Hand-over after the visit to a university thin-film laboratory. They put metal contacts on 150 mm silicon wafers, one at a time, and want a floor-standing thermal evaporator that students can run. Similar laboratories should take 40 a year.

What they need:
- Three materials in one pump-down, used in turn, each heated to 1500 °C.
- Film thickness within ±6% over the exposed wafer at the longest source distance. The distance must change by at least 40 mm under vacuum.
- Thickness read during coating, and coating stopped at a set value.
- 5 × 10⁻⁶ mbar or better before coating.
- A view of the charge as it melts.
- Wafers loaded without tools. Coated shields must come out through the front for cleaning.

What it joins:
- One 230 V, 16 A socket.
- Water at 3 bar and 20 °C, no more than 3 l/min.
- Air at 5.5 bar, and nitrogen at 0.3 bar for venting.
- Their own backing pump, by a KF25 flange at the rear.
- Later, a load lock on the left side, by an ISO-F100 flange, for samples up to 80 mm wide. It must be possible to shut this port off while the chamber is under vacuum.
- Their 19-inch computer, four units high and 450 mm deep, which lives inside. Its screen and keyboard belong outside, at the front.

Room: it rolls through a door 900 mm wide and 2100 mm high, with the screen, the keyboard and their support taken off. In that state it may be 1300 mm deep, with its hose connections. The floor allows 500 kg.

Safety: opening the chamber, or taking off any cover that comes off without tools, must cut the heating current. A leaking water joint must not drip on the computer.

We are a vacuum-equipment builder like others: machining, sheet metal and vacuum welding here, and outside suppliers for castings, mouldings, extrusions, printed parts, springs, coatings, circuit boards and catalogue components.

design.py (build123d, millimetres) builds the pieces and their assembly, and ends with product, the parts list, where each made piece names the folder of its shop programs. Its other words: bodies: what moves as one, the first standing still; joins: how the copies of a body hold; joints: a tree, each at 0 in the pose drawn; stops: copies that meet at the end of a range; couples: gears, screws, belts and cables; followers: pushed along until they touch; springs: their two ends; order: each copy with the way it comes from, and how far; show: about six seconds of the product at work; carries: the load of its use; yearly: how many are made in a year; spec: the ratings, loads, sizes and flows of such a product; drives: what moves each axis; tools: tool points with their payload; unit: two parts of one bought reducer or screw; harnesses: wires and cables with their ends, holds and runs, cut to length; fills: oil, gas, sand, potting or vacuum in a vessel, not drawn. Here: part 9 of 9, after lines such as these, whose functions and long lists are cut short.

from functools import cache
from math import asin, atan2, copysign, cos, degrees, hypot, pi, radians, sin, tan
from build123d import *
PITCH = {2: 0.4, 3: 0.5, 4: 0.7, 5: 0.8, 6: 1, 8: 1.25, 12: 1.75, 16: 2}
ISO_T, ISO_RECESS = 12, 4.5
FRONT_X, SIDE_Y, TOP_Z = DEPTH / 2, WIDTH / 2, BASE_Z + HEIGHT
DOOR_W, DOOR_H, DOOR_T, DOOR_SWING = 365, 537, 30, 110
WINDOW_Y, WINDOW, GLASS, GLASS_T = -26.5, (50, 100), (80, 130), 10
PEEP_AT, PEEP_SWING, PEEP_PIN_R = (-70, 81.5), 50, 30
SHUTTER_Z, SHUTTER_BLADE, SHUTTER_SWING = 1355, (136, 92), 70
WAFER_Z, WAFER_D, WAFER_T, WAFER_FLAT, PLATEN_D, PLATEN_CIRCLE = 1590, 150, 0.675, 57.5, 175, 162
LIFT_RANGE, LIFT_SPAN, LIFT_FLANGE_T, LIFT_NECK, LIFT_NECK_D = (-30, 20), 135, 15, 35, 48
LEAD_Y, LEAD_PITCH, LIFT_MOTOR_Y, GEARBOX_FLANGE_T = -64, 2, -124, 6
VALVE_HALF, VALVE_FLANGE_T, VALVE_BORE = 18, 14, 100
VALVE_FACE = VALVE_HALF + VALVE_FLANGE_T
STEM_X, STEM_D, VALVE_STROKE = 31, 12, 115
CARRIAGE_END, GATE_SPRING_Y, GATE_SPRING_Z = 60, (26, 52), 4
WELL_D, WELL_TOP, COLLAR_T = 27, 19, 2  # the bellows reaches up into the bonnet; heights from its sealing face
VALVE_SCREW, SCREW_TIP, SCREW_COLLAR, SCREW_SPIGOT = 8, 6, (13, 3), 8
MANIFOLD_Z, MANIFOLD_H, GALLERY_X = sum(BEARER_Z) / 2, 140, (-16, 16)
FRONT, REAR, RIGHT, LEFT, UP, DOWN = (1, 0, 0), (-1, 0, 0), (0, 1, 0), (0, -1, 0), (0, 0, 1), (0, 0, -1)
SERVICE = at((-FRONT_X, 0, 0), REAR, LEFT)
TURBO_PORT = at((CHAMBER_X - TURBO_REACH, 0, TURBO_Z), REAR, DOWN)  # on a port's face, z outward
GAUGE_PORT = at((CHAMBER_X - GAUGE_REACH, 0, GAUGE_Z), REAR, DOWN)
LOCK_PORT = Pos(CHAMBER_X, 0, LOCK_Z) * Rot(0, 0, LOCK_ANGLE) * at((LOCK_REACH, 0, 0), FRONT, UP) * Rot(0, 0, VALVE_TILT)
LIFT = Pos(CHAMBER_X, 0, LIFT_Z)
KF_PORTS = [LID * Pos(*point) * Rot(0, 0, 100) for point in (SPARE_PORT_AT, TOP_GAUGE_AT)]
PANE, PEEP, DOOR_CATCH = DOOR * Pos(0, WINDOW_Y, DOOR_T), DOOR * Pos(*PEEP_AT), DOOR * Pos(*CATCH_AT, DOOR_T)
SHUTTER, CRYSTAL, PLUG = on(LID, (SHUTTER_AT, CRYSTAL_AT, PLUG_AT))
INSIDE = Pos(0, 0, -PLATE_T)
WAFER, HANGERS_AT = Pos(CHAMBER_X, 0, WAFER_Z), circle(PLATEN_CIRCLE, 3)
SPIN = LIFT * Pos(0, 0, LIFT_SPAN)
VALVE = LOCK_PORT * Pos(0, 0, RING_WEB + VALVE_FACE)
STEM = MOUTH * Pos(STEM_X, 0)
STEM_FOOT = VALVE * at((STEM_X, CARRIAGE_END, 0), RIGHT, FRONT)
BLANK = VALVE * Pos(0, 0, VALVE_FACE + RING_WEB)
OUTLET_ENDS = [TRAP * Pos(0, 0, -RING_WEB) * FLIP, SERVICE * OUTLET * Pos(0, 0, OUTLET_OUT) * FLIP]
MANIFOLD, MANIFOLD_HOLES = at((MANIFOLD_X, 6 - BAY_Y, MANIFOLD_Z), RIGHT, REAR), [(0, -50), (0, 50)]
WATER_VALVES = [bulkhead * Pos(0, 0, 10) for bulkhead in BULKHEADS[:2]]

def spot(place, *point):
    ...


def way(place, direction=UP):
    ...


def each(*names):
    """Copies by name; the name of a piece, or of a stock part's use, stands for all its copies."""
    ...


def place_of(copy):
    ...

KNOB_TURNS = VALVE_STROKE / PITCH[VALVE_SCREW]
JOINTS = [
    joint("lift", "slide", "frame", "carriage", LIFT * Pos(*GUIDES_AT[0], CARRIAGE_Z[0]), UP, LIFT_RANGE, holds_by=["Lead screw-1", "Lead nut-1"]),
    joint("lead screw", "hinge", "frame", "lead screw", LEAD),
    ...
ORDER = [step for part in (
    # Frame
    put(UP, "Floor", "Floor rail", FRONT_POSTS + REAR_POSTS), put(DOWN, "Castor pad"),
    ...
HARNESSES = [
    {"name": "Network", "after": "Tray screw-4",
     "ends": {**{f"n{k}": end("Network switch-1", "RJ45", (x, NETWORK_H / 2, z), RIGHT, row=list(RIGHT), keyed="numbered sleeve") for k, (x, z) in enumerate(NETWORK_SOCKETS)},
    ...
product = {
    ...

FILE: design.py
    "joints": JOINTS,
    "stops": [
        *[{"joint": "lift", "at": end, "between": ["Lift stop-1", other]} for end, other in zip(LIFT_RANGE, ("Lift base-1", "Lift cap-1"))],
        *[{"joint": "shutter", "at": end, "between": ["Shutter cam-1", "Cam stop pin-1"]} for end in (0, SHUTTER_SWING)],
        {"joint": "door", "at": 0, "between": ["Chamber door-1", "Door flange-1"]},
        {"joint": "door", "at": DOOR_SWING, "between": ["Hinge leaf-1", "Hinge block-1"]},
        *[{"joint": "door latch", "at": end, "between": ["Door latch-1", "Latch stop pin-1"]} for end in (0, 90)],
        *[{"joint": "window shutter", "at": end, "between": ["Window blade-1", "Window stop pin-1"]} for end in (0, PEEP_SWING)],
        {"joint": "rack door", "at": 0, "between": ["Rack door-1", "Magnetic catch-1"]},
    ],
    "couples": [
        {"follows": "lead screw", "drive": "lift", "ratio": -360 / LEAD_PITCH, "between": ["Lead screw-1", "Lead nut-1"], "unit": True},
        {"follows": "lift rotor", "drive": "lead screw", "between": ["Lift motor pulley-1", "Lead pulley-1"], "belt": "Lift belt-1"},
        {"follows": "spin rotor", "drive": "platen", "between": ["Spin motor pulley-1", "Spin pulley-1"], "belt": "Spin belt-1"},
        {"follows": "gate travel", "drive": "valve knob", "ratio": PITCH[VALVE_SCREW] / 360, "between": ["Stem nut-1", "Valve screw-1"]},
    ],
    "followers": [{"joint": "gate lift", "between": ["Glide-9", "Valve half-2"], "toward": 1}],
    "springs": [
        {"copy": "Lift bellows-1", "from": ["frame", spot(LIFT, 0, 0, LIFT_NECK)], "to": ["carriage", spot(SPIN, 0, 0, -LIFT_NECK)]},
        {"copy": "Valve bellows-1", "from": ["frame", spot(STEM, 0, 0, WELL_TOP)], "to": ["gate carriage", spot(STEM_FOOT, 0, 0, COLLAR_T)]},
        {"copy": "Gate spring-1", "from": ["gate carriage", spot(VALVE, 0, GATE_SPRING_Y[1], GATE_SPRING_Z)], "to": ["gate", spot(VALVE, 0, GATE_SPRING_Y[0], GATE_SPRING_Z)]},
    ],
    "drives": [
        {"joint": "lift", "by": ["Lift motor-1", "Lift motor shaft-1"], "rated": 600, "peak": 1900, "speed": 3, "brake": False},  # the lead screw, at 4 degrees of lead, locks itself
        {"joint": "platen", "by": ["Spin motor-1", "Spin motor shaft-1"], "rated": 0.6, "peak": 0.8, "speed": 120, "brake": False},
        {"joint": "shutter", "by": ["Actuator body-1", "Actuator shaft-1"], "rated": 0.5, "peak": 0.6, "speed": 140, "brake": False},
        {"joint": "turbo", "by": ["Turbo foot-1", "Turbo rotor-1"], "rated": 0.02, "peak": 0.028, "speed": 360000, "brake": False},
    ],
    "fills": [{"in": "Chamber shell-1", "of": "vacuum", "litres": 38}],
    "carries": [{"on": ["Keyboard-1"], "newtons": 50}],  # the operator's hands
    "tools": [{"on": "Platen-1", "at": spot(WAFER), "payload_kg": 0.5}],
    "order": ORDER,
    "harnesses": HARNESSES,
    "show": [
        {"move": {"door latch": 90}, "seconds": 0.4},
        {"move": {"door": DOOR_SWING}, "seconds": 0.9},
        {"move": {"lift": LIFT_RANGE[0], "platen": 180, "valve knob": 360}, "seconds": 1.1},
        {"move": {"shutter": SHUTTER_SWING, "platen": 270}, "seconds": 0.6},
        {"move": {"lift": LIFT_RANGE[1], "platen": 450, "valve knob": 0}, "seconds": 1.1},
        {"move": {"shutter": 0, "lift": 0, "platen": 540}, "seconds": 0.6},
        {"move": {"door": 0}, "seconds": 0.9},
        {"move": {"door latch": 0}, "seconds": 0.4},
        {"move": {"turbo": 3600, "window shutter": PEEP_SWING, "shutter": SHUTTER_SWING, "platen": 720}, "seconds": 1},
    ],

    "spec": {
        "grams": 400000,
        "volts": 230, "watts": 3000, "rpm": 20, "wafer": WAFER_D, "mbar": 1.2e-6, "bake_c": 100,
        "vacuum": each("Chamber shell", "Top plate", "Bottom plate", "Door flange", "Chamber door"),
        "size": [None, None, TOP_Z],
        "loads": [
            {"on": "Window glass-1", "newtons": 730, "way": list(REAR), "at": spot(PANE, 0, 0, GLASS_T)},  # the air's pressure inside each seal
            {"on": "Blank flange-1", "newtons": 900, "way": way(BLANK, DOWN), "at": spot(BLANK, 0, 0, ISO_T)},
            {"on": "Upper lift flange-1", "newtons": 190, "way": list(DOWN), "at": spot(SPIN)},
            *[{"in": copy, "bar": 4} for copy in ("Manifold-1", "Water head-1", "Electrode-1")],
        ],
        "work": [{"drive": "valve knob", "by": "hand", "out": "gate travel", "travel": VALVE_STROKE, "newtons": 850}],
        "flows": [
            {"of": "air", "bar": 1, "in": spot(VALVE, 0, 0, VALVE_HALF + 4), "out": spot(LOCK_PORT, 0, 0, -30), "open": {"valve knob": 360 * KNOB_TURNS}, "shut": {"valve knob": 0}, "bore": 90},
            {"of": "water", "bar": 4, "in": spot(WATER_VALVES[0], 0, 0, 38), "out": spot(MANIFOLD, -GALLERY_X[1], 0, 15), "open": {"water feed": 90}, "shut": {"water feed": 0}, "bore": 6},
            {"of": "water", "bar": 4, "in": spot(place_of("Head fitting-1"), 0, 0, 12), "out": spot(place_of("Head fitting-2"), 0, 0, 12), "bore": 1.5},
        ],
        "mates": [
            ["Lock flange-1", "ISO-F100 flange", spot(LOCK_PORT), way(LOCK_PORT)],
            ["Valve flange-2", "ISO-F100 flange", spot(VALVE, 0, 0, VALVE_FACE), way(VALVE)],
            ["Turbo flange-1", "ISO-K100 flange", spot(TURBO_PORT), way(TURBO_PORT)],
            ["Gauge flange-1", "ISO-K63 flange", spot(GAUGE_PORT), way(GAUGE_PORT)],
            ["Top flange-1", "CF40 flange", spot(LIFT), way(LIFT)],
            ["Upper lift flange-1", "CF40 flange", spot(SPIN), way(SPIN)],
            *[["Top plate-1", "KF40 port", spot(port), way(port)] for port in KF_PORTS],
            ["Top plate-1", "baseplate hole 26", spot(PLUG * INSIDE), way(PLUG, DOWN)],
            ["Outlet stub-2", "KF25 flange", spot(OUTLET_ENDS[1]), way(SERVICE)],
            ["Wafer ring-1", "wafer pocket 150", spot(WAFER), way(WAFER)],
        ],
    },
}
